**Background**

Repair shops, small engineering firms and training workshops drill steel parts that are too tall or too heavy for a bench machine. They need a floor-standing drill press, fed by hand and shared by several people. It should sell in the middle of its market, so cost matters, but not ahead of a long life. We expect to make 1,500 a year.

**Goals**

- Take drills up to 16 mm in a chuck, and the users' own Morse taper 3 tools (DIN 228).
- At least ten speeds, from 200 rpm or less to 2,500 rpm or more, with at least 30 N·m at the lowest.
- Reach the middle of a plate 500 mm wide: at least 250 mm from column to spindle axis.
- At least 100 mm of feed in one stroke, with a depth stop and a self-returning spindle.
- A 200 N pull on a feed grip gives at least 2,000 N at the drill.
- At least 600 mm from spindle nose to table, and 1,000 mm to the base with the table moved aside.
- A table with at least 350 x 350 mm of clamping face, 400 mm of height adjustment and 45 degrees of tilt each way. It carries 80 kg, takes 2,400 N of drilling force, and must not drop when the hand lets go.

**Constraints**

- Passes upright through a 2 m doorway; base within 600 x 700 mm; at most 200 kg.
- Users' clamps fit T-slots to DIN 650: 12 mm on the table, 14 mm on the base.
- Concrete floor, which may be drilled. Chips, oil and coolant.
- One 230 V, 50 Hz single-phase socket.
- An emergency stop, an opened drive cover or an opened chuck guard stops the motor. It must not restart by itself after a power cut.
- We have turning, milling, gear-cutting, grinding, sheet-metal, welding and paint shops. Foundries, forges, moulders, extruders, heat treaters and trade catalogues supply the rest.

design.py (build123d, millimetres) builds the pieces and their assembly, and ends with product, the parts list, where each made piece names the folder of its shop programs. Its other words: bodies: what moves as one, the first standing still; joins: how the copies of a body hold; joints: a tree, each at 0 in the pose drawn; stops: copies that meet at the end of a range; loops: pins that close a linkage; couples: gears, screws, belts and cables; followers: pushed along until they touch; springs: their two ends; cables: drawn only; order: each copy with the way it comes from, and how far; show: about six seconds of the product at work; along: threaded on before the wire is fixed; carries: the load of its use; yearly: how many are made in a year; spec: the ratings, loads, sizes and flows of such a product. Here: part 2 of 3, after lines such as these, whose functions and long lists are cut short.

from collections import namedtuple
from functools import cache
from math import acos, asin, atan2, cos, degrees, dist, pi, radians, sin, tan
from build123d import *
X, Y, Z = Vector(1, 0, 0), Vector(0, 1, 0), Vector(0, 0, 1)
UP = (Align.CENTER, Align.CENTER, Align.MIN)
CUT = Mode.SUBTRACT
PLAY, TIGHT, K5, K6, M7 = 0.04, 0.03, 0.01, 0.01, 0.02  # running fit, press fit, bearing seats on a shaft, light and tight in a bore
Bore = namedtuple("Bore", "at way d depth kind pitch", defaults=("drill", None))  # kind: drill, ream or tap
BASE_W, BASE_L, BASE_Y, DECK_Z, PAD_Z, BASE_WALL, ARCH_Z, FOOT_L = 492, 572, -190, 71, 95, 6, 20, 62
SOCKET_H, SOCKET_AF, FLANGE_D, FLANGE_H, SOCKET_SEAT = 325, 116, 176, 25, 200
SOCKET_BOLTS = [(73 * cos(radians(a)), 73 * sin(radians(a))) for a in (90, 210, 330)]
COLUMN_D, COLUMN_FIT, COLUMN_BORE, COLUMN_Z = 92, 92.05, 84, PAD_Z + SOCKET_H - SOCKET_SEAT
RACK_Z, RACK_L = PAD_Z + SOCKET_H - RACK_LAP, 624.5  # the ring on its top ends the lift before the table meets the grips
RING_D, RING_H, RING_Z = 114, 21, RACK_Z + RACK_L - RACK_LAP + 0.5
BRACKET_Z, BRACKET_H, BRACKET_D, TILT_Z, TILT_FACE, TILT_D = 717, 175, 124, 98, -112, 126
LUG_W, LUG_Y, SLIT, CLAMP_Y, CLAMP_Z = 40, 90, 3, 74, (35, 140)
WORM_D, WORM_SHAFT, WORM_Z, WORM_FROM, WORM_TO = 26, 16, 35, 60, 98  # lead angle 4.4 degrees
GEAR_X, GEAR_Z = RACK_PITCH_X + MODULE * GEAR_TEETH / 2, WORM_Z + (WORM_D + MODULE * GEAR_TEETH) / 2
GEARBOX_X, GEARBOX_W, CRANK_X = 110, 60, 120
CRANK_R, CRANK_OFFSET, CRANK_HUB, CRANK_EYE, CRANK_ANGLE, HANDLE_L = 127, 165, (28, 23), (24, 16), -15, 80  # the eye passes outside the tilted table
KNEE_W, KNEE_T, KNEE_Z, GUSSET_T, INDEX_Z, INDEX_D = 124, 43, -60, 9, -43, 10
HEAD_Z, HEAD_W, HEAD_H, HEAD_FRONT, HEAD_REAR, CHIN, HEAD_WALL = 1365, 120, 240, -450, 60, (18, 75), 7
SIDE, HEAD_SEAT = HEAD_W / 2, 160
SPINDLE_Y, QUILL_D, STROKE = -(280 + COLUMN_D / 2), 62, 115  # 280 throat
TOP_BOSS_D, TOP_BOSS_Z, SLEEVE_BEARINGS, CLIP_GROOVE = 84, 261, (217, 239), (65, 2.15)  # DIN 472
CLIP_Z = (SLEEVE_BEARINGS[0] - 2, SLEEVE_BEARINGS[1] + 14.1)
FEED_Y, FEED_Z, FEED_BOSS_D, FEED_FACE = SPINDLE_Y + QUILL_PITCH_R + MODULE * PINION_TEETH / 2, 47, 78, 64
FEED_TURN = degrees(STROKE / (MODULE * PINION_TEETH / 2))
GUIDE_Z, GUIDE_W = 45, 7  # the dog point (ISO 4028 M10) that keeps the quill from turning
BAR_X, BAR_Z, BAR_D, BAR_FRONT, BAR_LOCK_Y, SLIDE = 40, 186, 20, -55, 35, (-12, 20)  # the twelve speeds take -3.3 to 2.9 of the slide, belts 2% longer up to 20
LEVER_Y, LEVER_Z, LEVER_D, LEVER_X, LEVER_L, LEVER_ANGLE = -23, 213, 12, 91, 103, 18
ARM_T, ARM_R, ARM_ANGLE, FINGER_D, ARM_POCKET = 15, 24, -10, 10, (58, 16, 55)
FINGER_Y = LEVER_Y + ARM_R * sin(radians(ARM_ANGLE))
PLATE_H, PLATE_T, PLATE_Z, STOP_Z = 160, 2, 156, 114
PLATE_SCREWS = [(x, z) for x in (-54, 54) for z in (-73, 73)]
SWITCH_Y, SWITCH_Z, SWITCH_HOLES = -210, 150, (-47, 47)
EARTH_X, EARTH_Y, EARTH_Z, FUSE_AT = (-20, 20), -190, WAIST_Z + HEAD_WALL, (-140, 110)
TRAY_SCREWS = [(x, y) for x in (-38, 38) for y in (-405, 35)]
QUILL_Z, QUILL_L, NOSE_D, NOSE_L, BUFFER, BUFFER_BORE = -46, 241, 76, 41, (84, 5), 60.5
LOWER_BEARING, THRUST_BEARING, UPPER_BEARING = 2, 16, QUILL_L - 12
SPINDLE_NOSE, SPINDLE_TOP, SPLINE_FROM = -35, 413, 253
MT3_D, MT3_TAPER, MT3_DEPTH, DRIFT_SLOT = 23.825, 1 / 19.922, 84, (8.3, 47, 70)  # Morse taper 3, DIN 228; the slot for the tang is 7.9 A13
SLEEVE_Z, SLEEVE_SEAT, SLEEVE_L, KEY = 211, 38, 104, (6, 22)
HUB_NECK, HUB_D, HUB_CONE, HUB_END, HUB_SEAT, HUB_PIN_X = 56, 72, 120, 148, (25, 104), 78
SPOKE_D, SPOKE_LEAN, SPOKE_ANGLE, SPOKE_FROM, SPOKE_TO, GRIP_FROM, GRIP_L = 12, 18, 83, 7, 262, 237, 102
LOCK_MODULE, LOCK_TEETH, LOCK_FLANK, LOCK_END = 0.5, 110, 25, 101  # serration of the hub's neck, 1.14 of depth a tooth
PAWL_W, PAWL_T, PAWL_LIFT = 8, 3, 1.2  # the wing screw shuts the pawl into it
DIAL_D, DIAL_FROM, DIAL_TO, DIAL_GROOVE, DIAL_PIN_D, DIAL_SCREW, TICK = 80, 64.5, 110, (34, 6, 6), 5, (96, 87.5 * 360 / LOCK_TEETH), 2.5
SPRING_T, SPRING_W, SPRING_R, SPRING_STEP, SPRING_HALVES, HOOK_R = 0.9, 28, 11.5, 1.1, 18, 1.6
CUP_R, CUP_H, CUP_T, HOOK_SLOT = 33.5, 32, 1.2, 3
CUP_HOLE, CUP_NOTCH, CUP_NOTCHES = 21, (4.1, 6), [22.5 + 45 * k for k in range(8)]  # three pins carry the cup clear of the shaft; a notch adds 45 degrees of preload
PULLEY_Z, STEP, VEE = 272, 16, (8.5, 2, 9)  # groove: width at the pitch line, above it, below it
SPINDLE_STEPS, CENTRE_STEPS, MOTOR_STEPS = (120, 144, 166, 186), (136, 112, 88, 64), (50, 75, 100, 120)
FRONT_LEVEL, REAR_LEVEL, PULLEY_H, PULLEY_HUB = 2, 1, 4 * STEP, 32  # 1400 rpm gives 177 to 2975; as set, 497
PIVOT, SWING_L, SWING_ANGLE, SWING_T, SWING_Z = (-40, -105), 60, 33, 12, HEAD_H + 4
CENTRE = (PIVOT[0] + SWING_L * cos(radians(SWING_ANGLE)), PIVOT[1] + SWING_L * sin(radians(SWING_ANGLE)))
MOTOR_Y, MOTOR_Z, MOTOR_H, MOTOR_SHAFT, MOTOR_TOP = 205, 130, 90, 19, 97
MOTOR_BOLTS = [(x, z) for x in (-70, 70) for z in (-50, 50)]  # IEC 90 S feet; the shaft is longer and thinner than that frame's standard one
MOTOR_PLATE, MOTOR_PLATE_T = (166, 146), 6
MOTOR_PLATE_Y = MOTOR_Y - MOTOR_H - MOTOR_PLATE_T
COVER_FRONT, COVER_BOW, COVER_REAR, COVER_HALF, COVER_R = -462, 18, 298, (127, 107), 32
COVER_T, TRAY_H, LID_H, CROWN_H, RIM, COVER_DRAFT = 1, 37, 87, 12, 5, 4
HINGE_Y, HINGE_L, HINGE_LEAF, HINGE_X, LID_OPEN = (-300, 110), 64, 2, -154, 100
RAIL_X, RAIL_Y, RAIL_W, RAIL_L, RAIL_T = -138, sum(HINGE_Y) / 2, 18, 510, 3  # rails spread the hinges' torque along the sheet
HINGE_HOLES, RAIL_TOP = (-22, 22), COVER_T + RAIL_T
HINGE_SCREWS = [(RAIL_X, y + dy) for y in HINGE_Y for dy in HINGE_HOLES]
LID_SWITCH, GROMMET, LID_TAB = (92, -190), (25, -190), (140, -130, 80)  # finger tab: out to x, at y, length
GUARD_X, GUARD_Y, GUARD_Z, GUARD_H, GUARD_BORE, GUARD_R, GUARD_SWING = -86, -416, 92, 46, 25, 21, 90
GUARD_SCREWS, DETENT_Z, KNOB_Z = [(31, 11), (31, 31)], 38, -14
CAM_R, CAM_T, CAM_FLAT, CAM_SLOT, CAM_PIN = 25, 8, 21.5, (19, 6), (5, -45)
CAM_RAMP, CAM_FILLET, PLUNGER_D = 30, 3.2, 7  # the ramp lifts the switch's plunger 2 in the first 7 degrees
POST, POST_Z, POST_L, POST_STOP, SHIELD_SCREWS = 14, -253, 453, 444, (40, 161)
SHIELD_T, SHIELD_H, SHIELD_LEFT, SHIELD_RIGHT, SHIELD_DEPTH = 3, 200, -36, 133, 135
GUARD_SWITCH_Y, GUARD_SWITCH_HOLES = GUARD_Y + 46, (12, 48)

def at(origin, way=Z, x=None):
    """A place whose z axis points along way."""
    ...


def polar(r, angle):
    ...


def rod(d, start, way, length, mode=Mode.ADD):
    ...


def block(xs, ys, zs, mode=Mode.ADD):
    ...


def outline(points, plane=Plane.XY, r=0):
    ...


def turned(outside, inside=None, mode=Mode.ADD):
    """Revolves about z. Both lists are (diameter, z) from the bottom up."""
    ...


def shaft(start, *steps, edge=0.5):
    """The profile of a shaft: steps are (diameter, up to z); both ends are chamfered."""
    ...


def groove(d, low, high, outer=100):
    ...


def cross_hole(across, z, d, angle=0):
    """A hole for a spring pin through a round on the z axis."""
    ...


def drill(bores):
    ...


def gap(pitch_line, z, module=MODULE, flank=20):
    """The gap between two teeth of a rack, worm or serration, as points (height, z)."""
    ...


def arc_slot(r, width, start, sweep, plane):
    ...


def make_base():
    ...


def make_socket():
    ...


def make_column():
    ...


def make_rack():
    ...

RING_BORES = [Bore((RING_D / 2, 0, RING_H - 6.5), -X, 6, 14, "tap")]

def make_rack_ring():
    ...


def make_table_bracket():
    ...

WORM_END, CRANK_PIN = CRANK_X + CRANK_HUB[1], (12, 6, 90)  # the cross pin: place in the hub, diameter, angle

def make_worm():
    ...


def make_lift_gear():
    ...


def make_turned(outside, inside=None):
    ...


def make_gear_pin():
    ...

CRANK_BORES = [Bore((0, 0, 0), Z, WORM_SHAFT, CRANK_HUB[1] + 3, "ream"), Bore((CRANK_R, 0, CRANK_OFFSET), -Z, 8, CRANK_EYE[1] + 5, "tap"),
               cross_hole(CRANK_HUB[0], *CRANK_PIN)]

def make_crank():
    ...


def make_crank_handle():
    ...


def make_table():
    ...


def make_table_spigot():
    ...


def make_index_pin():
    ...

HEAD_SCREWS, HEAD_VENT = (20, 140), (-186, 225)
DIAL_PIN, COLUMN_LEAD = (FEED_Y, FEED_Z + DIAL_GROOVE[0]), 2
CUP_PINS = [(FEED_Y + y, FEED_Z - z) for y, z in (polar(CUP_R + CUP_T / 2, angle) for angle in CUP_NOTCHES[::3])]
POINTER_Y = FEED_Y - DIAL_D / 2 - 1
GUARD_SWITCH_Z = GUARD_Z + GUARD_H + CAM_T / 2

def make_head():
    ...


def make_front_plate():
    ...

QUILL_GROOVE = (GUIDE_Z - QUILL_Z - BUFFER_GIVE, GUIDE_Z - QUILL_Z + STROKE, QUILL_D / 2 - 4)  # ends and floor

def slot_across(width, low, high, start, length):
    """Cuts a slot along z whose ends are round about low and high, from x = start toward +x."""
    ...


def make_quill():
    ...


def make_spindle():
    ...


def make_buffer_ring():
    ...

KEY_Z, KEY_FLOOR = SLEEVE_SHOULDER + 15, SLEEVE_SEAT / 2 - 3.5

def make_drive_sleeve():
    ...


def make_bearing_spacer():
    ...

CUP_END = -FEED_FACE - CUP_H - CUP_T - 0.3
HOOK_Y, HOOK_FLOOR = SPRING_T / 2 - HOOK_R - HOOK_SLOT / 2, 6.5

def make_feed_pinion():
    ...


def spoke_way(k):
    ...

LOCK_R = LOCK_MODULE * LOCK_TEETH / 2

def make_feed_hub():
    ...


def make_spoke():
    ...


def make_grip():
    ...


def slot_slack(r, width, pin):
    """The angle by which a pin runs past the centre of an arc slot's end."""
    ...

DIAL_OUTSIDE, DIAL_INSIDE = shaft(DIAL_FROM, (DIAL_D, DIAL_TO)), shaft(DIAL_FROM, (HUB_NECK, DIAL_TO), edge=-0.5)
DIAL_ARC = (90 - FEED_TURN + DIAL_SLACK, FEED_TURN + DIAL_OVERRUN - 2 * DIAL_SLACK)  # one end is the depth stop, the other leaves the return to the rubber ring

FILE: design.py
DIAL_BORES = [Bore((*polar(DIAL_D / 2, DIAL_SCREW[1]), DIAL_SCREW[0]), -Vector(*polar(1, DIAL_SCREW[1])), 8, 15, "tap")]
PAWL_BACK, PAWL_GAPS = LOCK_R - LOCK_MODULE + PAWL_T, [(k + 0.5) * pi * LOCK_MODULE for k in range(-3, 3)]
PAWL_WAY = (PAWL_W + 0.2, PAWL_BACK + PAWL_LIFT)
TICK_D, TICK_R = 1.5, DIAL_D / 2 + 0.35

TICKS = [(180 - FEED_TURN * k * TICK / STROKE, 4.5 if k % 4 else 7.4) for k in range(int(STROKE / TICK) + 1)]  # angle, length


def make_depth_ring():
    with BuildPart() as ring:
        turned(DIAL_OUTSIDE, DIAL_INSIDE)
        with Locations(Rot(0, 0, DIAL_SCREW[1])):
            block((0, PAWL_WAY[1]), (-PAWL_WAY[0] / 2, PAWL_WAY[0] / 2), (DIAL_FROM, DIAL_TO), CUT)
        extrude(arc_slot(*DIAL_GROOVE[:2], *DIAL_ARC, Plane.XY.offset(DIAL_FROM)), DIAL_GROOVE[2], mode=CUT)
        for length in {t[1] for t in TICKS}:
            with Locations([(*polar(TICK_R, a), DIAL_FROM) for a, l in TICKS if l == length]):
                Cylinder(TICK_D / 2, length, align=UP, mode=CUT)
        drill(DIAL_BORES)
    return ring.part


def make_depth_pawl():
    """Its teeth point to +x."""
    with BuildPart() as pawl:
        block((-PAWL_BACK, PAWL_T - PAWL_BACK), (-PAWL_W / 2, PAWL_W / 2), (DIAL_FROM, DIAL_TO))
        extrude([outline(gap(-LOCK_R, y, LOCK_MODULE, LOCK_FLANK)).face() for y in PAWL_GAPS], DIAL_TO, Z, mode=CUT)
    return pawl.part


def angle_strip(foot, leg, t, r):
    """The side view of a strip that lies along -x and is bent up at x = 0, with inner radius r."""
    with BuildSketch(Plane.XZ) as side:
        Polygon((-foot, 0), (0, 0), (0, leg), (-t, leg), (-t, t), (-foot, t), align=None)
        fillet(side.vertices().sort_by_distance((0, 0))[0], r + t)
        fillet(side.vertices().sort_by_distance((-t, t))[0], r)
    return side.sketch


POINTER = (18, 12, 16, 1)  # foot, leg, width, thickness


def make_pointer():
    foot, leg, width, t = POINTER
    with BuildPart() as pointer:
        extrude(angle_strip(foot, leg, t, t), width / 2, both=True)
        extrude(outline([(-width / 2, 0), (width / 2, 0), (width / 2, leg - 5), (0.5, leg), (-0.5, leg), (-width / 2, leg - 5)], Plane.YZ), foot, both=True, mode=Mode.INTERSECT)
        rod(4.5, (-12, 0, 0), Z, t, CUT)
    return pointer.part


SPRING_RADII = [SPRING_R + k * SPRING_STEP for k in range(SPRING_HALVES)]
SPRING_OUT = SPRING_R + SPRING_HALVES * SPRING_STEP
SPRING_TIPS = ((HOOK_FLOOR + 0.3, -HOOK_R), (CUP_R + CUP_T + 1, HOOK_R))


def make_return_spring():
    with BuildLine() as path:
        Line(SPRING_TIPS[0], (SPRING_R - HOOK_R, -HOOK_R))
        CenterArc((SPRING_R - HOOK_R, 0), HOOK_R, -90, 90)
        for k, r in enumerate(SPRING_RADII):
            CenterArc((k % 2 * SPRING_STEP, 0), r, k % 2 * 180, 180)
        CenterArc((SPRING_OUT + HOOK_R, 0), HOOK_R, 180, -90)
        Line((SPRING_OUT + HOOK_R, HOOK_R), SPRING_TIPS[1])
    with BuildPart() as spring:
        with BuildSketch(Plane((*SPRING_TIPS[0], 0), x_dir=Y, z_dir=X)):
            Rectangle(SPRING_T, SPRING_W)
        sweep(path=path.wire())
    return spring.part


CUP_SLOT = (HOOK_R - SPRING_T / 2, HOOK_R - SPRING_T / 2 + HOOK_SLOT, SPRING_W + 1.5)  # for the spring's hook: from y, to y, height


@cache
def cup_form(wall):
    with BuildPart() as form:
        Cylinder(CUP_R + wall, CUP_H + wall, align=UP)
        fillet(form.edges().sort_by(Axis.Z)[-1], 2.5 + wall)
    return form.part


def make_spring_cup():
    with BuildPart() as cup:
        add(cup_form(CUP_T))
        add(cup_form(0), mode=CUT)
        Hole(CUP_HOLE / 2)
        block((CUP_R - 5, CUP_R + 5), CUP_SLOT[:2], (0, CUP_SLOT[2]), CUT)
        with PolarLocations(0, 4), Locations([polar(CUP_R + CUP_T / 2, side * CUP_NOTCHES[0]) for side in (-1, 1)]):
            Box(10, *CUP_NOTCH, align=UP, mode=CUT)
    return cup.part


# ---------------------------------------------------------------- belt drive
def vee(pitch_d, z, below=VEE[2]):
    """A belt groove's section, as (diameter, z)."""
    (width, above, _), angle = VEE, 19 if pitch_d > 80 else 17
    return [(pitch_d + 2 * h, z + side * (width / 2 + h * tan(radians(angle)))) for h, side in ((above, -1), (-below, -1), (-below, 1), (above, 1))]


def pulley_rim(steps):
    return [p for k, d in enumerate(steps) for p in [(d + 2 * VEE[1], k * STEP), *vee(d, (k + 0.5) * STEP), (d + 2 * VEE[1], (k + 1) * STEP)]]


def keyway_top(d):
    return d / 2 + 2.8  # DIN 6885


# The pulleys are turned all over, hollows too, so that they run in balance
MOTOR_HUB, MOTOR_SEAT, IDLER_BEARINGS = 40, 42, (6, 42)
SPINDLE_DISH = [(SLEEVE_SEAT, 0), (SLEEVE_SEAT, PULLEY_HUB), (124, PULLEY_HUB), (166, PULLEY_H)]
MOTOR_DISH = [(MOTOR_SHAFT, -STEP), (MOTOR_SHAFT, MOTOR_SEAT), (68, MOTOR_SEAT), (100, PULLEY_H)]
CENTRE_INSIDE = [(40 - M7, 0), (40 - M7, IDLER_BEARINGS[1] + 12), (34, IDLER_BEARINGS[1] + 12), (34, PULLEY_H)]  # two 6203; their outer rings turn, so these are the tight ones
CENTRE_CLIP = (42.5, IDLER_BEARINGS[0] - 1.85, IDLER_BEARINGS[0])  # DIN 472
IDLER_SPACER_L = IDLER_BEARINGS[1] - IDLER_BEARINGS[0] - 12
IDLER_SPACER_OUTSIDE, IDLER_SPACER_INSIDE = shaft(0, (23, IDLER_SPACER_L)), [(17.2, 0), (17.2, IDLER_SPACER_L)]  # between the inner rings
MOTOR_PULLEY_BORES = [Bore((-MOTOR_HUB / 2, 0, -STEP / 2), X, 8, MOTOR_HUB / 2 - 6, "tap")]


def make_spindle_pulley():
    with BuildPart() as pulley:
        turned(pulley_rim(SPINDLE_STEPS), SPINDLE_DISH)
        block((0, keyway_top(SLEEVE_SEAT)), (-KEY[0] / 2, KEY[0] / 2), (0, PULLEY_H), CUT)
    return pulley.part


def make_centre_pulley():
    with BuildPart() as pulley:
        turned(pulley_rim(CENTRE_STEPS), CENTRE_INSIDE)
        rod(CENTRE_CLIP[0], (0, 0, CENTRE_CLIP[1]), Z, CENTRE_CLIP[2] - CENTRE_CLIP[1], CUT)
    return pulley.part


def make_pulley_spacer():
    return make_turned(IDLER_SPACER_OUTSIDE, IDLER_SPACER_INSIDE)


def make_motor_pulley():
    with BuildPart() as pulley:
        turned([(MOTOR_HUB, -STEP), (MOTOR_HUB, 0), *pulley_rim(MOTOR_STEPS)], MOTOR_DISH)
        block((0, keyway_top(MOTOR_SHAFT)), (-KEY[0] / 2, KEY[0] / 2), (-STEP, PULLEY_H), CUT)
        drill(MOTOR_PULLEY_BORES)
    return pulley.part


SWING_BORES = [Bore((x, 0, SWING_T), -Z, 16, SWING_T + 1, "ream") for x in (0, SWING_L)]
PIVOT_PIN = shaft(-42, (20 - PLAY, HEAD_H - SWING_Z), (26, 0), (16 + TIGHT, SWING_T))
PIN_SEAT, PIN_TOP = PULLEY_Z + IDLER_BEARINGS[0] - SWING_Z, PULLEY_Z + IDLER_BEARINGS[1] + 12 - SWING_Z
PULLEY_PIN, PULLEY_PIN_CLIP = shaft(0, (16 + TIGHT, SWING_T), (22, PIN_SEAT), (17 - 0.01, PIN_TOP + 5)), (16.2, PIN_TOP, PIN_TOP + 1.1)  # DIN 471


def make_swing_arm():
    with BuildPart() as arm:
        with BuildSketch():
            with Locations((SWING_L / 2, 0)):
                SlotCenterToCenter(SWING_L, 38)
        extrude(amount=SWING_T)
        drill(SWING_BORES)
    return arm.part


def make_pivot_pin():
    return make_turned(PIVOT_PIN)


def make_pulley_pin():
    with BuildPart() as pin:
        turned(PULLEY_PIN)
        groove(*PULLEY_PIN_CLIP)
    return pin.part


BAR_THREAD = (MOTOR_PLATE_Y + 4, MOTOR_PLATE_Y + 23)
BAR = shaft(BAR_FRONT, (BAR_D - PLAY, MOTOR_PLATE_Y), (12, BAR_THREAD[1]), edge=1)
BAR_FLAT, BAR_NOTCH = (BAR_D / 2 - 2, BAR_LOCK_Y - 4 - SLIDE[1], BAR_LOCK_Y + 4 - SLIDE[0]), (FINGER_Y - FINGER_D / 2 - 0.2, FINGER_Y + FINGER_D / 2 + 0.2)
NOTCH_FLOOR = 2.5  # past the bar's axis


def make_slide_bar():
    with BuildPart() as bar:
        turned(BAR)
        block((BAR_FLAT[0], BAR_D), (-BAR_D, BAR_D), BAR_FLAT[1:], CUT)  # the wing screw's flat; its ends are the stops
    return bar.part


def make_tension_bar():
    with BuildPart() as bar:
        add(make_slide_bar())
        block((-BAR_D, BAR_D), (-BAR_D, NOTCH_FLOOR), BAR_NOTCH, CUT)
    return bar.part


ARM_HUB, ARM_PIN = 13, (4, -142)  # the cross pin: diameter, angle from the finger
ARM_BORES = [Bore((0, 0, ARM_T), -Z, LEVER_D + 0.1, ARM_T + 1), cross_hole(2 * ARM_HUB, ARM_T / 2, *ARM_PIN)]


@cache
def arm_outline():
    with BuildSketch() as side:
        Circle(ARM_HUB)
        Rectangle(ARM_R, 6, align=(Align.MIN, Align.CENTER))
        with Locations((ARM_R, 0)):
            Circle(FINGER_D / 2)
        fillet(side.vertices().filter_by(lambda v: abs(v.Y) > 1), 2)
    return side.sketch


def make_tension_arm():
    with BuildPart() as arm:
        extrude(arm_outline(), ARM_T)
        drill(ARM_BORES)
    return arm.part


LEVER_PATH, LEVER_BEND = [(0, 0, -40), (0, 0, LEVER_X), (LEVER_L, 0, LEVER_X)], 18
LEVER_BORES = [cross_hole(LEVER_D, BAR_X, ARM_PIN[0], ARM_PIN[1] + ARM_ANGLE - LEVER_ANGLE)]


def make_tension_lever():
    with BuildPart() as lever:
        with BuildLine():
            FilletPolyline(*LEVER_PATH, radius=LEVER_BEND)
        with BuildSketch(Plane(LEVER_PATH[0])):
            Circle(LEVER_D / 2)
        sweep()
        chamfer(lever.faces().filter_by(GeomType.PLANE).edges(), 1)
        drill(LEVER_BORES)
    return lever.part

def make_motor_plate():
    with BuildPart() as plate:
        with BuildSketch():
            with Locations((0, 6)):
                RectangleRounded(*MOTOR_PLATE, 4)
            with Locations(MOTOR_BOLTS):
                Circle(4.5, mode=CUT)
            with Locations([(x, BAR_Z - MOTOR_Z) for x in (-BAR_X, BAR_X)]):
                Circle(6.5, mode=CUT)
        extrude(amount=MOTOR_PLATE_T)
    return plate.part


# ---------------------------------------------------------------- belt cover; z = 0 is the seam between tray and lid
def cover_plan(inset, z=0):
    (front, rear), y = COVER_HALF, COVER_FRONT
    with BuildSketch(Plane.XY.offset(z)) as plan:
        with BuildLine():
            ThreePointArc((-front, y), (0, y - COVER_BOW), (front, y))
            Polyline((front, y), (rear, COVER_REAR), (-rear, COVER_REAR), (-front, y))
        make_face()
        if inset:
            offset(amount=-inset, kind=Kind.INTERSECTION)
        fillet(plan.vertices(), max(COVER_R - inset, 16))
    return plan.sketch


@cache
def cover_form(height, crown, wall):
    """The press form on a slab: wall = 0 gives the sheet's inside, wall = COVER_T its outside."""
    with BuildPart() as form:
        extrude(cover_plan(COVER_T - wall, wall), height - COVER_T, taper=COVER_DRAFT)
        fillet(form.edges().group_by(Axis.Z)[-1], (8 if crown else 4) + wall)
        if crown:
            top = height - COVER_T + wall
            extrude(cover_plan(24 - wall / 2, top), crown, taper=30)
            fillet(form.edges().group_by(Axis.Z)[-1], 6 + wall)
            fillet(form.faces().filter_by(Plane.XY).sort_by(Axis.Z)[1].inner_wires()[0].edges(), 5 - wall)
        block((-220, 220), (COVER_FRONT - 110, COVER_REAR + 90), (-30, wall))
        fillet(form.faces().filter_by(Plane.XY).sort_by(Axis.Z)[1].inner_wires()[0].edges(), 4 - wall)
    return form.part


def cover_shell(height, crown):
    with BuildSketch() as trim:
        add(cover_plan(-RIM))
        with Locations((RAIL_X + RAIL_W / 2, RAIL_Y)):  # flange for the hinge rail
            RectangleRounded(2 * RAIL_W, RAIL_L, 3)
        if crown:
            with Locations((0, LID_TAB[1])):
                RectangleRounded(LID_TAB[0], LID_TAB[2], 10, align=(Align.MIN, Align.CENTER))
        with Locations(HINGE_SCREWS):
            Circle(2, mode=CUT)
    with BuildPart() as shell:
        add(cover_form(height, crown, COVER_T))
        add(cover_form(height, crown, 0), mode=CUT)
        extrude(trim.sketch, height + crown + 5, both=True, mode=Mode.INTERSECT)
    return shell.part


def make_lid():
    with BuildPart() as lid:
        add(cover_shell(LID_H, CROWN_H))
    return lid.part


LID_SWITCH_HOLES = (-21, 21)
TRAY_HOLES = [(TOP_BOSS_D + 4, 0, SPINDLE_Y), (32, *PIVOT), (16, *GROMMET), *((6.6, *p) for p in TRAY_SCREWS), *((4.5, LID_SWITCH[0], LID_SWITCH[1] + y) for y in LID_SWITCH_HOLES)]
TRAY_SLOT = (26, MOTOR_Y + SLIDE[0], MOTOR_Y + SLIDE[1])


def make_tray():
    with BuildPart() as tray:
        add(cover_shell(TRAY_H, 0).mirror(Plane.XY))
        with BuildSketch():
            for d, x, y in TRAY_HOLES:
                with Locations((x, y)):
                    Circle(d / 2)
            with Locations((0, sum(TRAY_SLOT[1:]) / 2)):
                SlotCenterToCenter(TRAY_SLOT[2] - TRAY_SLOT[1], TRAY_SLOT[0], rotation=90)
        extrude(amount=-TRAY_H, mode=CUT)
    return tray.part


RAIL_BORES = [Bore((0, y - RAIL_Y, RAIL_T), -Z, 3, RAIL_T + 1, "tap") for _, y in HINGE_SCREWS]


def make_hinge_rail():
    with BuildPart() as rail:
        with BuildSketch():
            RectangleRounded(RAIL_W, RAIL_L, 3)
        extrude(amount=RAIL_T)
        drill(RAIL_BORES)
    return rail.part


SEAM_Z, STRIKER_Y, STRIKER_Z = HEAD_H + TRAY_H, LID_SWITCH[1] + 1.5, 20
STRIKER = (34, 36, 20, 1.5)  # foot, leg, width, thickness
TONGUE_W, TONGUE_L, TONGUE_EYE = 12, 36, 6  # the key of the lid switch, whose cam catches in the eye


def striker_tongue():
    with BuildSketch() as tongue:
        with Locations((TONGUE_W / 2 - STRIKER[0], -TONGUE_L / 2)):
            RectangleRounded(TONGUE_W, TONGUE_L, 2)
        with Locations((TONGUE_W / 2 - STRIKER[0], TONGUE_EYE - TONGUE_L)):
            RectangleRounded(TONGUE_EYE, TONGUE_EYE, 0.8, mode=CUT)
    return tongue.sketch


def make_striker():
    foot, leg, width, t = STRIKER
    with BuildPart() as striker:
        extrude(angle_strip(foot, leg, t, t), width / 2, both=True)
        extrude(striker_tongue(), t)
    return striker.part


# ---------------------------------------------------------------- chuck guard
GUARD_WALL, GUARD_EAR = -SIDE - GUARD_X, 8
GUARD_BORES = [Bore((0, 0, GUARD_H), -Z, GUARD_BORE, GUARD_H + 1, "ream"), Bore((*polar(CAM_SLOT[0], CAM_PIN[1]), GUARD_H), -Z, CAM_PIN[0], 13, "ream"),
               Bore((0, -GUARD_R, DETENT_Z), Y, 8, 12, "tap"), *(Bore((GUARD_WALL, y, z), -X, 6.6, GUARD_EAR + 1) for y, z in GUARD_SCREWS)]


@cache
def guard_section():
    with BuildSketch() as section:
        Polygon((-GUARD_R, -GUARD_R), (GUARD_WALL, -GUARD_R), (GUARD_WALL, 41), (GUARD_WALL - GUARD_EAR, 41), (GUARD_WALL - GUARD_EAR, GUARD_R), (-GUARD_R, GUARD_R), align=None)
        fillet(section.vertices().group_by(Axis.X)[0], 14)
        fillet(section.vertices().group_by(Axis.X)[-2:][0], 2)
    return section.sketch


def make_guard_bracket():
    with BuildPart() as bracket:
        extrude(guard_section(), GUARD_H)
        drill(GUARD_BORES)
    return bracket.part


CAM_OUTSIDE, CAM_CLIP = shaft(2 * KNOB_Z, (GUARD_BORE - PLAY, GUARD_H), (2 * CAM_R, GUARD_H + CAM_T)), (23.9, -1.4, -0.1)  # DIN 471
CAM_SQUARE = POST + 0.1
CAM_CORNER = Vector(-PLUNGER_D / 2 * tan(radians(CAM_RAMP / 2)), CAM_FLAT)  # the plunger's tip touches both flat and ramp
CAM_NOTCH = [CAM_CORNER + polar(15, 180 - CAM_RAMP), CAM_CORNER, Vector(CAM_R, CAM_FLAT), Vector(CAM_R, 2 * CAM_R)]
CAM_SLACK = slot_slack(*CAM_SLOT, CAM_PIN[0])
CAM_ARC = (CAM_PIN[1] + CAM_SLACK, GUARD_SWING - 2 * CAM_SLACK)
CAM_BORES = [Bore((0, -GUARD_BORE / 2, KNOB_Z), Y, 5, 8, "tap"),
             *(Bore((*polar(GUARD_BORE / 2, a), DETENT_Z), -Vector(*polar(1, a)), 4, 1) for a in (-90, GUARD_SWING - 90))]  # the ball's seats, shut and open


def make_guard_cam():
    with BuildPart() as cam:
        turned(CAM_OUTSIDE)
        groove(*CAM_CLIP)
        Box(CAM_SQUARE, CAM_SQUARE, 4 * GUARD_H, mode=CUT)
        extrude(outline(CAM_NOTCH, Plane.XY.offset(GUARD_H), CAM_FILLET), CAM_T, mode=CUT)
        extrude(arc_slot(*CAM_SLOT, *CAM_ARC, Plane.XY.offset(GUARD_H)), CAM_T, mode=CUT)
        drill(CAM_BORES)
    return cam.part


POST_BORES = [*(Bore((0, -POST / 2, z), Y, 5.5, POST + 1) for z in SHIELD_SCREWS), Bore((-POST / 2, 0, POST_STOP), X, 5, POST + 2, "tap")]


def make_guard_post():
    with BuildPart() as post:
        Box(POST, POST, POST_L, align=UP)
        drill(POST_BORES)
    return post.part


SHIELD_DROP = 3
SHIELD_BORES = [Bore((-SHIELD_RIGHT, -z - SHIELD_DROP, 0), Z, 5.5, SHIELD_T + 1) for z in SHIELD_SCREWS]


def make_shield():
    """It lies on its front panel; z points to the rear."""
    with BuildPart() as shield:
        extrude(angle_strip(SHIELD_RIGHT - SHIELD_LEFT, SHIELD_DEPTH, SHIELD_T, SHIELD_T), SHIELD_H)
        drill(SHIELD_BORES)
    return shield.part


# ---------------------------------------------------------------- bought parts
HEX = {4: (7, 3.2), 5: (8, 4.7), 8: (13, 6.8), 10: (16, 8.4), 12: (18, 10.8), 16: (24, 14.8)}  # across flats, nut's height
WASHER = {5: (5.3, 10, 1), 6: (6.4, 12, 1.6), 8: (8.4, 16, 1.6), 12: (13, 24, 2.5), 16: (17, 30, 3)}
BEARINGS = {6007: (35, 44, 62, 14), 6005: (25, 32, 47, 12), 6203: (17, 24.4, 40, 12)}  # bore, inner ring, outside, width


def hexagon(flats, low, high):
    with BuildSketch(Plane.XY.offset(low)) as section:
        RegularPolygon(flats / 2, 6, major_radius=False)
    extrude(section.sketch, high - low)


def ring(bore, outside, height):
    return make_turned([(outside, 0), (outside, height)], [(bore, 0), (bore, height)])


def washer(d):
    return ring(*WASHER[d])


def dowel(d, length):
    return make_turned(shaft(0, (d, length), edge=d / 10))


def spring_pin(d, length):
    return ring(0.6 * d, d, length)


def screw(d, length, head):
    with BuildPart() as part:
        turned(shaft(-length, (d, 0))[:2] + [(d, 0)])
        if head == "hex":
            hexagon(HEX[d][0], 0, {8: 5.3, 12: 7.5, 16: 10}[d])
        elif head == "cap":
            rod({4: 7, 6: 10}[d], (0, 0, 0), Z, d)
        elif head == "pan":
            across, high = {3: (5.6, 2.4), 4: (8, 3.1), 5: (9.5, 3.7), 6: (12, 4.6)}[d]
            turned([(across, 0), (across, 0.45 * high), (0.6 * across, high)])
    return part.part


def nut(d, height=None):
    with BuildPart() as part:
        hexagon(HEX[d][0], 0, height or HEX[d][1])
        Hole(d / 2)
    return part.part


def circlip(inside, outside, thick):
    with BuildPart() as clip:
        add(ring(inside, outside, thick))
        block((0, outside), (-2, 2), (0, thick), CUT)
    return clip.part


def bearing(number, inner):
    bore, middle, outside, width = BEARINGS[number]
    seal = (middle + outside) / 2 + 2
    return ring(bore, middle, width) if inner else make_turned([(outside, 0), (outside, width)], [(seal, 0), (seal, 0.5), (middle, 0.5), (middle, width - 0.5), (seal, width - 0.5), (seal, width)])


def locknut(d, face, outside):
    with BuildPart() as part:
        turned([(face, 0), (outside, 2), (outside, 7), (d + 7, 7), (d + 7, 10)], [(d, 0), (d, 10)])
        with PolarLocations(outside / 2, 4):
            Box(4, 5, 20, mode=CUT)
    return part.part


def key():
    with BuildPart() as part:
        add(slot_across(KEY[0], (KEY[0] - KEY[1]) / 2, (KEY[1] - KEY[0]) / 2, 0, KEY[0]))
    return part.part


def wing_screw():
    with BuildPart() as part:
        turned([(8, -16), (8, 0), (14, 0), (12, 12)])
        extrude(outline([(-7, 3), (7, 3), (17, 10), (17, 17), (-17, 17), (-17, 10)], Plane.XZ, 3), 3, both=True)
    return part.part


def clamping_lever():
    with BuildPart() as part:
        turned([(12, -LUG_W), (12, 0), (22, 0), (22, 25), (26, 28), (24, 56)])
        extrude(outline([(0, 43), (88, 54), (88, 63), (0, 56)], Plane.XZ, 3), 7, both=True)
    return part.part


def star_knob():
    with BuildPart() as part:
        turned([(5, -18), (5, 0), (13, 0), (14, 7), (26, 10), (28, 15), (25, 20), (12, 22)])
        with PolarLocations(16.5, 7):
            Cylinder(4, 30, align=UP, mode=CUT)
    return part.part


def gland():
    with BuildPart() as part:
        turned([(16, -8), (16, 0), (15.2, 3.5), (15.2, 5.5), (21.2, 5.5), (21.2, 19), (15.2, 25)])
        hexagon(19, 0, 3.5)
        Hole(4)
    return part.part


CHUCK_Z, B18 = SPINDLE_NOSE - 18, [(17.78 - 32 / 20, -32), (17.78, 0)]  # B18 to DIN 238


def arbor():
    with BuildPart() as part:
        turned([*((d, CHUCK_Z + z) for d, z in B18), (18, SPINDLE_NOSE - 6), (MT3_D + 6 * MT3_TAPER, SPINDLE_NOSE - 6), (MT3_D - 74 * MT3_TAPER, SPINDLE_NOSE + 74)])
        block((-8, 8), (-3.9, 3.9), (SPINDLE_NOSE + 74, SPINDLE_NOSE + 94))
    return part.part


def chuck():
    with BuildPart() as part:
        turned([(35, -96), (38, -94), (46, -74), (49, -73), (49, -46), (46, -45), (46, -30), (45, -29), (46, -28), (46, -14), (43, -13), (46, -12), (46, -1), (44, 0)],
               [(18, -96), (18, -55), (0, -55), (0, -35), (B18[0][0], -35), *B18])
        with Locations((0, 0, -59.5)), PolarLocations(24.5, 36):
            Box(1, 1.2, 27, mode=CUT)
        with Locations((0, 0, -76)), PolarLocations(7, 3):
            Box(8, 5, 42)  # jaws
    return part.part


ENTRY_TERMINALS = [(x, 0, -13) for x in (-5, 5, 0)]
MOTOR_FOOT, MOTOR_ENTRY = 12, at((-115, -35, 32), -Y, Z)


def cable_entry(place, cores):
    """The gland of a bought unit, and the closed room with its terminals."""
    add(place * ring(7.2, 14, 16))
    with Locations(place):
        block((-9, 9), (-4.5, 4.5), (-17, -2), CUT)
        rod(7.2, (0, 0, 0), -Z, 2, CUT)
        for terminal in ENTRY_TERMINALS[:cores]:
            rod(3, terminal, -Z, 4)


def motor_frame():
    with BuildPart() as part:
        turned([(140, -152), (180, -146), (196, -128), (196, -70), (160, -70), (160, 66), (168, 68), (168, 90), (150, 95), (60, MOTOR_TOP)])
        for angle in range(-24, 205, 12):
            extrude(outline([(75, -68), (96, -68), (96, 45), (84, 70), (75, 70)], Plane.XZ.rotated((0, 0, angle))), 2, both=True)
        for side in (-1, 1):
            block((side * 56, side * 82), (-MOTOR_H, MOTOR_FOOT - MOTOR_H), (-64, 64))
            block((side * 56, side * 61), (-MOTOR_H, -40), (-64, 64))
            rod(14, (side * 66, -54, 68), Z, 24)
            rod(9, (*polar(97, -90 + side * 52), -82), Vector(*polar(1, -90 + side * 52)), 4)  # screws of the fan cowl
        block((-135, -75), (-35, 45), (-10, 66))  # terminal box
        rod(42, (-85, 75, -55), Z, 95)  # capacitor
        cable_entry(MOTOR_ENTRY, 3)
        for x, z in MOTOR_BOLTS:
            rod(10, (x, -MOTOR_H, z), Y, MOTOR_FOOT, CUT)
        rod(MOTOR_SHAFT, (0, 0, 0), Z, MOTOR_TOP, CUT)
    return part.part


def motor_shaft():
    shoulder, top = PULLEY_Z - STEP - MOTOR_Z, PULLEY_Z + MOTOR_SEAT - MOTOR_Z
    with BuildPart() as part:
        rod(MOTOR_SHAFT, (0, 0, 0), Z, top)
        rod(MOTOR_SHAFT + 3, (0, 0, shoulder), -Z, shoulder - MOTOR_TOP - 1)
        block((0, keyway_top(MOTOR_SHAFT) - 0.3), (-KEY[0] / 2, KEY[0] / 2), (top - 55, top - 5))
    return part.part


def belt(a, d_a, b, d_b):
    """An XPZ belt about two pulleys; a and b are their centres."""
    lean, heading = degrees(asin((d_a - d_b) / 2 / dist(a, b))), degrees(atan2(b[1] - a[1], b[0] - a[0]))
    with BuildLine() as path:
        first = CenterArc(a, d_a / 2, heading + 90 - lean, 180 + 2 * lean)
        second = CenterArc(b, d_b / 2, heading - 90 + lean, 180 - 2 * lean)
        Line(first @ 1, second @ 0)
        Line(second @ 1, first @ 0)
    with BuildPart() as part:
        sweep(outline([(d / 2, z) for d, z in vee(d_a, 0, 6)], Plane(a, x_dir=first @ 0 - a, z_dir=-(first % 0))), path.wire())
    return part.part


def hinge(moving):
    """Half of a friction hinge with a stop; the leaves take both rails between them."""
    side, r, half, third = 1 if moving else -1, RAIL_TOP + HINGE_LEAF, HINGE_L / 2, HINGE_L / 6
    knuckles = [(-third, third)] if moving else [(-half, -third - 0.2), (third + 0.2, half)]
    with BuildPart() as leaf:
        block((r + 1, RAIL_X - HINGE_X + 7), (-half, half), (side * RAIL_TOP, side * r))
        for ys in knuckles:
            rod(2 * r - 0.2, (0, ys[0], 0), Y, ys[1] - ys[0])
            block((0, r + 1), ys, (side * RAIL_TOP, side * r))
        with Locations([(RAIL_X - HINGE_X, y) for y in HINGE_HOLES]):
            Hole(1.7)
        rod(6 + 0.1 * moving, (0, -half, 0), Y, HINGE_L, CUT if moving else Mode.ADD)
        if not moving:
            with Locations(Rot(0, -LID_OPEN, 0)):
                block((-3, 11), (-half, half), (r, r + 2))
                for ys in knuckles:
                    block((-3, 3), ys, (RAIL_TOP, r))
    return leaf.part


def plunger(d, length):
    """Its rounded tip is at the origin."""
    with BuildPart() as part:
        rod(d, (0, 0, -length), Z, length - d / 2)
        with Locations((0, 0, -d / 2)):
            Sphere(d / 2)
    return part.part


def limit_switch(xs, ys, zs, holes, entry, slot=None):
    """A body about the plunger's bore or the tongue's slot, which is the z axis."""
    with BuildPart() as part:
        block(xs, ys, zs)
        if slot:
            with Locations((0, 0, zs[1] - slot[2])):
                Box(*slot, align=UP, mode=CUT)
        else:
            rod(PLUNGER_D + 0.1, (0, 0, zs[1]), -Z, 20, CUT)
        for place, way in holes:
            rod(4.3, place, way, 40, CUT)
        cable_entry(entry, 2)
    return part.part


STOP_TERMINALS = [(x, 0, -42) for x in (-6, 6)]


def stop_body():
    with BuildPart() as part:
        turned([(21, -38), (21, -14), (22, -14), (22, 0), (52, 0), (52, 1.5), (29, 2), (28, 10)], [(0, -38), (0, -8), (18.2, -8), (18.2, 10)])
        for place in STOP_TERMINALS:
            rod(3, place, Z, 4)
    return part.part


RELAY_TERMINALS, RELAY_BUTTONS = [(x, y, -38) for y in (24, -24) for x in (-12, 12)], (19, -19)  # line, neutral in; line, neutral out


def relay_body():
    with BuildPart() as part:
        block((-32, 32), (-54, 54), (0, 5))
        block((-25, 25), (-39, 39), (5, 18))
        block((-22, 22), (-36, 36), (-34, 0))
        for y in RELAY_BUTTONS:
            rod(22.2, (0, y, 7), Z, 11, CUT)
        for y in SWITCH_HOLES:
            rod(4.3, (0, y, 0), Z, 5, CUT)
        for place in RELAY_TERMINALS:
            rod(4, place, Z, 4)
    return part.part


def lug():
    with BuildPart() as part:
        add(ring(5.3, 10, 0.8))
        block((-2, 2), (4, 9), (0, 0.8))
        rod(5, (0, 8, 2.5), Y, 8)
    return part.part


FUSE_TERMINALS = [(x, 0, -36) for x in (-3, 3)]


def fuse_holder():
    with BuildPart() as part:
        turned([(10.5, -32), (10.5, -13), (12, -13), (12, 0), (16, 0), (16, 3), (13, 3), (12, 12)])
        for place in FUSE_TERMINALS:
            rod(3, place, Z, 4)
    return part.part


def plug():
    with BuildPart() as part:
        turned([(10, 0), (14, 20), (36, 32), (36, 52)])
        for x in (-9.5, 9.5):
            rod(4.8, (x, 0, 52), Z, 19)
    return part.part


# ---------------------------------------------------------------- places
HEAD = Pos(0, 0, HEAD_Z)
BRACKET = Pos(0, 0, BRACKET_Z)
TABLE = BRACKET * Pos(0, TILT_FACE, TILT_Z)
WORM_AXIS = BRACKET * at((0, 0, WORM_Z), X, Z)
CRANK = WORM_AXIS * Pos(0, 0, CRANK_X) * Rot(0, 0, 180 + CRANK_ANGLE)
HANDLE = CRANK * Pos(CRANK_R, 0, CRANK_OFFSET)
RING = Pos(0, 0, RING_Z) * Rot(0, 0, 30)
QUILL = HEAD * Pos(0, SPINDLE_Y, QUILL_Z)
SLEEVE = HEAD * Pos(0, SPINDLE_Y, 0)
FEED = HEAD * at((0, FEED_Y, FEED_Z), X, Y)
CUP = FEED * Rot(180, 0, 0) * Pos(0, 0, FEED_FACE + 0.15)
SPRING = CUP * Pos(0, 0, SPRING_W / 2 + 1)
SPOKES = [FEED * at(Z * HUB_CONE, spoke_way(k)) for k in range(3)]
DIAL_WING = FEED * at(DIAL_BORES[0].at, -DIAL_BORES[0].way, Z.cross(DIAL_BORES[0].way)) * Pos(0, 0, 16 + PAWL_BACK - DIAL_D / 2)
PAWL = FEED * Rot(0, 0, DIAL_SCREW[1] + 180)
SWING = HEAD * Pos(*PIVOT, SWING_Z) * Rot(0, 0, SWING_ANGLE)
IDLER = HEAD * Pos(*CENTRE, PULLEY_Z)

MOTOR = HEAD * Pos(0, MOTOR_Y, MOTOR_Z)
LEVER = HEAD * at((0, LEVER_Y, LEVER_Z), X, Y) * Rot(0, 0, LEVER_ANGLE - 90)
ARM = LEVER * Pos(0, 0, BAR_X - ARM_T / 2) * Rot(0, 0, ARM_ANGLE - LEVER_ANGLE)
FRONT = HEAD * at((0, HEAD_FRONT, PLATE_Z), -Y, X)
STOP = FRONT * Pos(0, STOP_Z - PLATE_Z, PLATE_T)
RELAY = HEAD * at((-SIDE, SWITCH_Y, SWITCH_Z), -X, -Y)
SEAM = HEAD * Pos(0, 0, SEAM_Z)
HINGES = [SEAM * Pos(HINGE_X, y, 0) for y in HINGE_Y]
RAILS = [SEAM * at((RAIL_X, RAIL_Y, side * COVER_T), side * Z, side * X) for side in (1, -1)]  # on the lid, under the tray
GUARD = HEAD * Pos(GUARD_X, GUARD_Y, GUARD_Z)
POST_FOOT = HEAD * Pos(GUARD_X, GUARD_Y, POST_Z)
COVER_TAPER = degrees(atan2(COVER_HALF[0] - COVER_HALF[1], COVER_REAR - COVER_FRONT))
LID_WALL = COVER_HALF[0] - COVER_T - (STRIKER_Y - COVER_FRONT) * tan(radians(COVER_TAPER)) - STRIKER_Z * tan(radians(COVER_DRAFT))
LID_SWITCH_BODY = HEAD * Pos(*LID_SWITCH, HEAD_H + COVER_T)
LID_ENTRY = at((-11, 0, 7.5), -X, Y)
GUARD_SWITCH = HEAD * at((GUARD_X, GUARD_SWITCH_Y, GUARD_SWITCH_Z), -Y, X)
GUARD_ENTRY = at((8, -1, -60), -Z, X)
DETENT = GUARD * at((0, -GUARD_BORE / 2 - 1.45, DETENT_Z), -Y)
FUSE = HEAD * at((-SIDE, *FUSE_AT), -X, Y)
EARTHS = [HEAD * Pos(x, EARTH_Y, EARTH_Z) for x in EARTH_X]  # for cord and motor, for the panels
STUDS = [FRONT * at((30, 30, 0), -Z, X), HEAD * Pos(-20, GROMMET[1] - 10, HEAD_H + COVER_T) * Rot(0, 0, -90), *(place * Pos(0, 0, RAIL_T) for place in RAILS)]  # front plate, tray, both rails
LUGS = [*EARTHS, *(place * Pos(0, 0, 0.8) for place in STUDS)]
PLUG = at((-190, 230, 18), Vector(-3, 4, 0), Vector(4, 3, 0))


def mouth(place, bore, out=0):
    """The place of a screw in a bore, standing out by so much."""
    return place * at(bore.at, -bore.way) * Pos(0, 0, out)


def point(place, local=(0, 0, 0)):
    return list((place * Pos(*local)).position)


if __name__ == "__main__":
    spoke, grip, wing, m4x8 = make_spoke(), make_grip(), wing_screw(), screw(4, 8, "pan")
    assembly = Compound(children=[
        Pos() * make_base(),  # Base-1
        Pos(0, 0, PAD_Z) * make_socket(),  # Socket-1
        *[Pos(x, y, PAD_Z + FLANGE_H) * washer(12) for x, y in SOCKET_BOLTS],  # Socket washer
        *[Pos(x, y, PAD_Z + FLANGE_H + 2.5) * screw(12, 45, "hex") for x, y in SOCKET_BOLTS],  # Socket bolt
        Pos(0, 0, COLUMN_Z) * make_column(),  # Column-1
        Pos(0, 0, RACK_Z) * make_rack(),  # Rack-1
        RING * make_rack_ring(),  # Rack ring-1
        mouth(RING, RING_BORES[0], 16 - (RING_D - COLUMN_D) / 2) * screw(6, 16, None),  # Ring screw-1
        BRACKET * make_table_bracket(),  # Table bracket-1
        *[BRACKET * at((-LUG_W / 2, CLAMP_Y, z), -X, -Z) * clamping_lever() for z in CLAMP_Z],  # Clamp handle
        WORM_AXIS * Rot(0, 0, CRANK_ANGLE) * make_worm(),  # Worm-1
        BRACKET * at((GEAR_X, 0, GEAR_Z), Y, X) * make_lift_gear(),  # Lift gear-1
        BRACKET * at((GEAR_X, -GEARBOX_W / 2, GEAR_Z), Y) * make_gear_pin(),  # Gear pin-1
        CRANK * make_crank(),  # Crank-1
        mouth(CRANK, CRANK_BORES[2], -27) * spring_pin(CRANK_PIN[1], 26),  # Crank pin-1
        HANDLE * Pos(0, 0, 0.25) * make_crank_handle(),  # Crank handle-1
        HANDLE * make_turned([(8, -13), (8, 0), (10, 0), (10, HANDLE_L), (16, HANDLE_L), (16, HANDLE_L + 7)], [(0, -13), (0, HANDLE_L + 3), (6, HANDLE_L + 3), (6, HANDLE_L + 7)]),  # Handle screw-1
        TABLE * make_table(),  # Table-1
        TABLE * at((0, 0, 0), -Y) * make_table_spigot(),  # Table spigot-1
        TABLE * at((0, -KNEE_T, 0), -Y) * washer(16),  # Table washer-1
        TABLE * at((0, -KNEE_T - 3, 0), -Y) * ring(16.2, 27.4, 3.5),  # Table spring washer-1
        TABLE * at((0, -KNEE_T - 6.5, 0), -Y) * screw(16, 90, "hex"),  # Table bolt-1
        TABLE * at((0, 0, INDEX_Z), -Y) * make_index_pin(),  # Index pin-1
        HEAD * make_head(),  # Head-1
        *[HEAD * at((COLUMN_D / 2 + 12, 0, z), X) * screw(10, 12, None) for z in HEAD_SCREWS],  # Head screw
        QUILL * make_quill(),  # Quill-1
        QUILL * Pos(0, 0, NOSE_L) * make_buffer_ring(),  # Buffer ring-1
        QUILL * make_spindle(),  # Spindle-1
        QUILL * Pos(0, 0, LOWER_BEARING) * bearing(6007, True),  # Nose bearing inner-1
        QUILL * Pos(0, 0, LOWER_BEARING) * bearing(6007, False),  # Nose bearing outer-1
        QUILL * Pos(0, 0, THRUST_BEARING) * ring(35, 52, 4),  # Thrust bearing inner-1
        QUILL * Pos(0, 0, THRUST_BEARING + 4) * ring(37, 52, 8),  # Thrust bearing outer-1
        QUILL * Pos(0, 0, UPPER_BEARING) * bearing(6005, True),  # Top bearing inner-1
        QUILL * Pos(0, 0, UPPER_BEARING) * bearing(6005, False),  # Top bearing outer-1
        QUILL * Pos(0, 0, QUILL_L) * locknut(25, 32, 38),  # Spindle nut-1
        QUILL * arbor(),  # Arbor-1
        QUILL * Pos(0, 0, CHUCK_Z) * chuck(),  # Chuck-1
        HEAD * at((-QUILL_GROOVE[2] - 41, SPINDLE_Y, GUIDE_Z), -X) * make_turned([(GUIDE_W - 0.1, -40), (GUIDE_W - 0.1, -35), (10, -35), (10, 0)]),  # Guide screw-1
        HEAD * at((-SIDE, SPINDLE_Y, GUIDE_Z), -X, Z) * nut(10, 5),  # Guide nut-1
        SLEEVE * Pos(0, 0, SLEEVE_Z) * make_drive_sleeve(),  # Drive sleeve-1
        *[SLEEVE * Pos(0, 0, z) * bearing(6007, True) for z in SLEEVE_BEARINGS],  # Sleeve bearing inner
        *[SLEEVE * Pos(0, 0, z) * bearing(6007, False) for z in SLEEVE_BEARINGS],  # Sleeve bearing outer
        SLEEVE * Pos(0, 0, SLEEVE_BEARINGS[0] + 14) * make_bearing_spacer(),  # Bearing spacer-1
        *[SLEEVE * Pos(0, 0, z) * circlip(55, 65, 2) for z in CLIP_Z],  # Head circlip
        SLEEVE * Pos(0, 0, SLEEVE_BEARINGS[0] - 1.5) * circlip(33, 41, 1.5),  # Sleeve circlip-1
        SLEEVE * Pos(KEY_FLOOR, 0, SLEEVE_Z + KEY_Z) * key(),  # Key-1
        SLEEVE * Pos(0, 0, PULLEY_Z) * make_spindle_pulley(),  # Spindle pulley-1
        SLEEVE * Pos(0, 0, PULLEY_Z + PULLEY_HUB) * locknut(30, 44, 45),  # Pulley nut-1
        FEED * make_feed_pinion(),  # Feed pinion-1
        FEED * make_feed_hub(),  # Feed hub-1
        FEED * at((-25, 0, HUB_PIN_X), X) * spring_pin(8, 50),  # Hub pin-1
        *[place * spoke for place in SPOKES],  # Spoke
        *[place * Pos(0, 0, GRIP_FROM) * grip for place in SPOKES],  # Grip
        FEED * make_depth_ring(),  # Depth ring-1
        PAWL * make_depth_pawl(),  # Depth pawl-1
        DIAL_WING * wing,  # Depth screw-1
        HEAD * at((FEED_FACE - 11, *DIAL_PIN), X) * spring_pin(DIAL_PIN_D, 16),  # Depth stop pin-1
        HEAD * at((SIDE, POINTER_Y, FEED_Z), X, Y) * make_pointer(),  # Pointer-1
        HEAD * at((SIDE + POINTER[3], POINTER_Y - 12, FEED_Z), X) * m4x8,  # Pointer screw-1
        SPRING * make_return_spring(),  # Return spring-1
        CUP * make_spring_cup(),  # Spring cup-1
        *[HEAD * at((7 - FEED_FACE, *pin), -X) * spring_pin(4, 12) for pin in CUP_PINS],  # Cup pin
        FEED * at((0, 0, CUP_END), -Z) * washer(12),  # Cup washer-1
        FEED * at((0, 0, CUP_END - 2.5), -Z) * nut(12, 14.4),  # Cup nut-1
        HEAD * at((BAR_X, 0, BAR_Z), Y, X) * make_tension_bar(),  # Tension bar-1
        HEAD * at((-BAR_X, 0, BAR_Z), Y, -X) * make_slide_bar(),  # Slide bar-1
        *[HEAD * at((s * (BAR_X + BAR_FLAT[0] + 16), BAR_LOCK_Y, BAR_Z), s * X, Y - Z) * wing for s in (-1, 1)],  # Slide screw
        LEVER * make_tension_lever(),  # Tension lever-1
        ARM * make_tension_arm(),  # Tension arm-1
        mouth(ARM, ARM_BORES[1], -25) * spring_pin(ARM_PIN[0], 24),  # Arm pin-1
        HEAD * at((0, MOTOR_Y - MOTOR_H, MOTOR_Z), -Y, X) * make_motor_plate(),  # Motor plate-1
        *[HEAD * at((x, MOTOR_Y - MOTOR_H, BAR_Z), Y) * nut(12, 14.4) for x in (-BAR_X, BAR_X)],  # Bar nut
        MOTOR * motor_frame(),  # Motor-1
        MOTOR * motor_shaft(),  # Motor shaft-1
        *[MOTOR * at((x, y - MOTOR_H, z), Y) * ring(8.4, 15, 0.8) for y in (-MOTOR_PLATE_T - 0.8, MOTOR_FOOT) for x, z in MOTOR_BOLTS],  # Motor washer
        *[MOTOR * at((x, -MOTOR_H - MOTOR_PLATE_T - 0.8, z), -Y) * screw(8, 30, "hex") for x, z in MOTOR_BOLTS],  # Motor bolt
        *[MOTOR * at((x, MOTOR_FOOT + 0.8 - MOTOR_H, z), Y) * nut(8, 9.2) for x, z in MOTOR_BOLTS],  # Motor nut
        HEAD * Pos(0, MOTOR_Y, PULLEY_Z) * make_motor_pulley(),  # Motor pulley-1
        HEAD * at((-MOTOR_SHAFT / 2 - 10, MOTOR_Y, PULLEY_Z - STEP / 2), -X) * screw(8, 10, None),  # Pulley screw-1
        SWING * make_swing_arm(),  # Swing arm-1
        SWING * make_pivot_pin(),  # Pivot pin-1
        SWING * Pos(SWING_L, 0, 0) * make_pulley_pin(),  # Pulley pin-1
        IDLER * make_centre_pulley(),  # Centre pulley-1
        *[IDLER * Pos(0, 0, z) * bearing(6203, True) for z in IDLER_BEARINGS],  # Pulley bearing inner
        *[IDLER * Pos(0, 0, z) * bearing(6203, False) for z in IDLER_BEARINGS],  # Pulley bearing outer
        IDLER * Pos(0, 0, IDLER_BEARINGS[0] + 12) * make_pulley_spacer(),  # Pulley spacer-1
        IDLER * Pos(0, 0, CENTRE_CLIP[2] - 1.75) * circlip(35, 42.5, 1.75),  # Pulley circlip-1
        IDLER * Pos(0, 0, IDLER_BEARINGS[1] + 12) * circlip(16.2, 21, 1),  # Pin circlip-1
        HEAD * Pos(0, 0, PULLEY_Z + (FRONT_LEVEL + 0.5) * STEP) * belt((0, SPINDLE_Y), SPINDLE_STEPS[FRONT_LEVEL], CENTRE, CENTRE_STEPS[FRONT_LEVEL]),  # Front belt-1
        HEAD * Pos(0, 0, PULLEY_Z + (REAR_LEVEL + 0.5) * STEP) * belt(CENTRE, CENTRE_STEPS[REAR_LEVEL], (0, MOTOR_Y), MOTOR_STEPS[REAR_LEVEL]),  # Rear belt-1
        SEAM * make_tray(),  # Tray-1
        *[HEAD * Pos(x, y, HEAD_H + COVER_T) * screw(6, 12, "pan") for x, y in TRAY_SCREWS],  # Tray screw
        HEAD * Pos(*GROMMET, HEAD_H) * make_turned([(17, -2), (19, 0), (16, 0), (16, 1), (21, 1), (21, 3)], [(10, -2), (10, 3)]),  # Grommet-1
        SEAM * make_lid(),  # Lid-1
        *[place * hinge(False) for place in HINGES],  # Hinge
        *[place * hinge(True) for place in HINGES],  # Hinge leaf
        *[place * make_hinge_rail() for place in RAILS],  # Hinge rail
        *[mouth(place, bore, HINGE_LEAF) * screw(3, 5, "pan") for place in RAILS for bore in RAIL_BORES],  # Hinge screw
        SEAM * Pos(LID_WALL, STRIKER_Y, STRIKER_Z) * Rot(0, 0, COVER_TAPER) * Rot(0, -COVER_DRAFT, 0) * Rot(90, 0, 0) * make_striker(),  # Striker-1
        LID_SWITCH_BODY * limit_switch((-11, 11), (-30, 30), (0, 33), [((0, y, 0), Z) for y in LID_SWITCH_HOLES], LID_ENTRY, (TONGUE_W + 4, 3, 17)),  # Lid switch-1
        *[LID_SWITCH_BODY * Pos(0, y, 33) * screw(4, 40, "pan") for y in LID_SWITCH_HOLES],  # Lid switch screw
        *[LID_SWITCH_BODY * at((0, y, -COVER_T), -Z) * nut(4, 5) for y in LID_SWITCH_HOLES],  # Lid switch nut
        FRONT * make_front_plate(),  # Front plate-1
        *[FRONT * Pos(x, z, PLATE_T) * m4x8 for x, z in PLATE_SCREWS],  # Plate screw
        STOP * stop_body(),  # Emergency stop-1
        STOP * make_turned([(18, -3), (18, 15), (35, 15), (36, 28), (32, 31)]),  # Emergency button-1
        STOP * Pos(0, 0, -PLATE_T - 7) * ring(22, 30, 7),  # Stop nut-1
        RELAY * relay_body(),  # Starter-1
        RELAY * Pos(0, RELAY_BUTTONS[0], 10) * dowel(22, 12),  # Start button-1
        RELAY * Pos(0, RELAY_BUTTONS[1], 10) * dowel(22, 16),  # Stop button-1
        *[RELAY * Pos(0, y, 5) * screw(4, 12, "pan") for y in SWITCH_HOLES],  # Starter screw
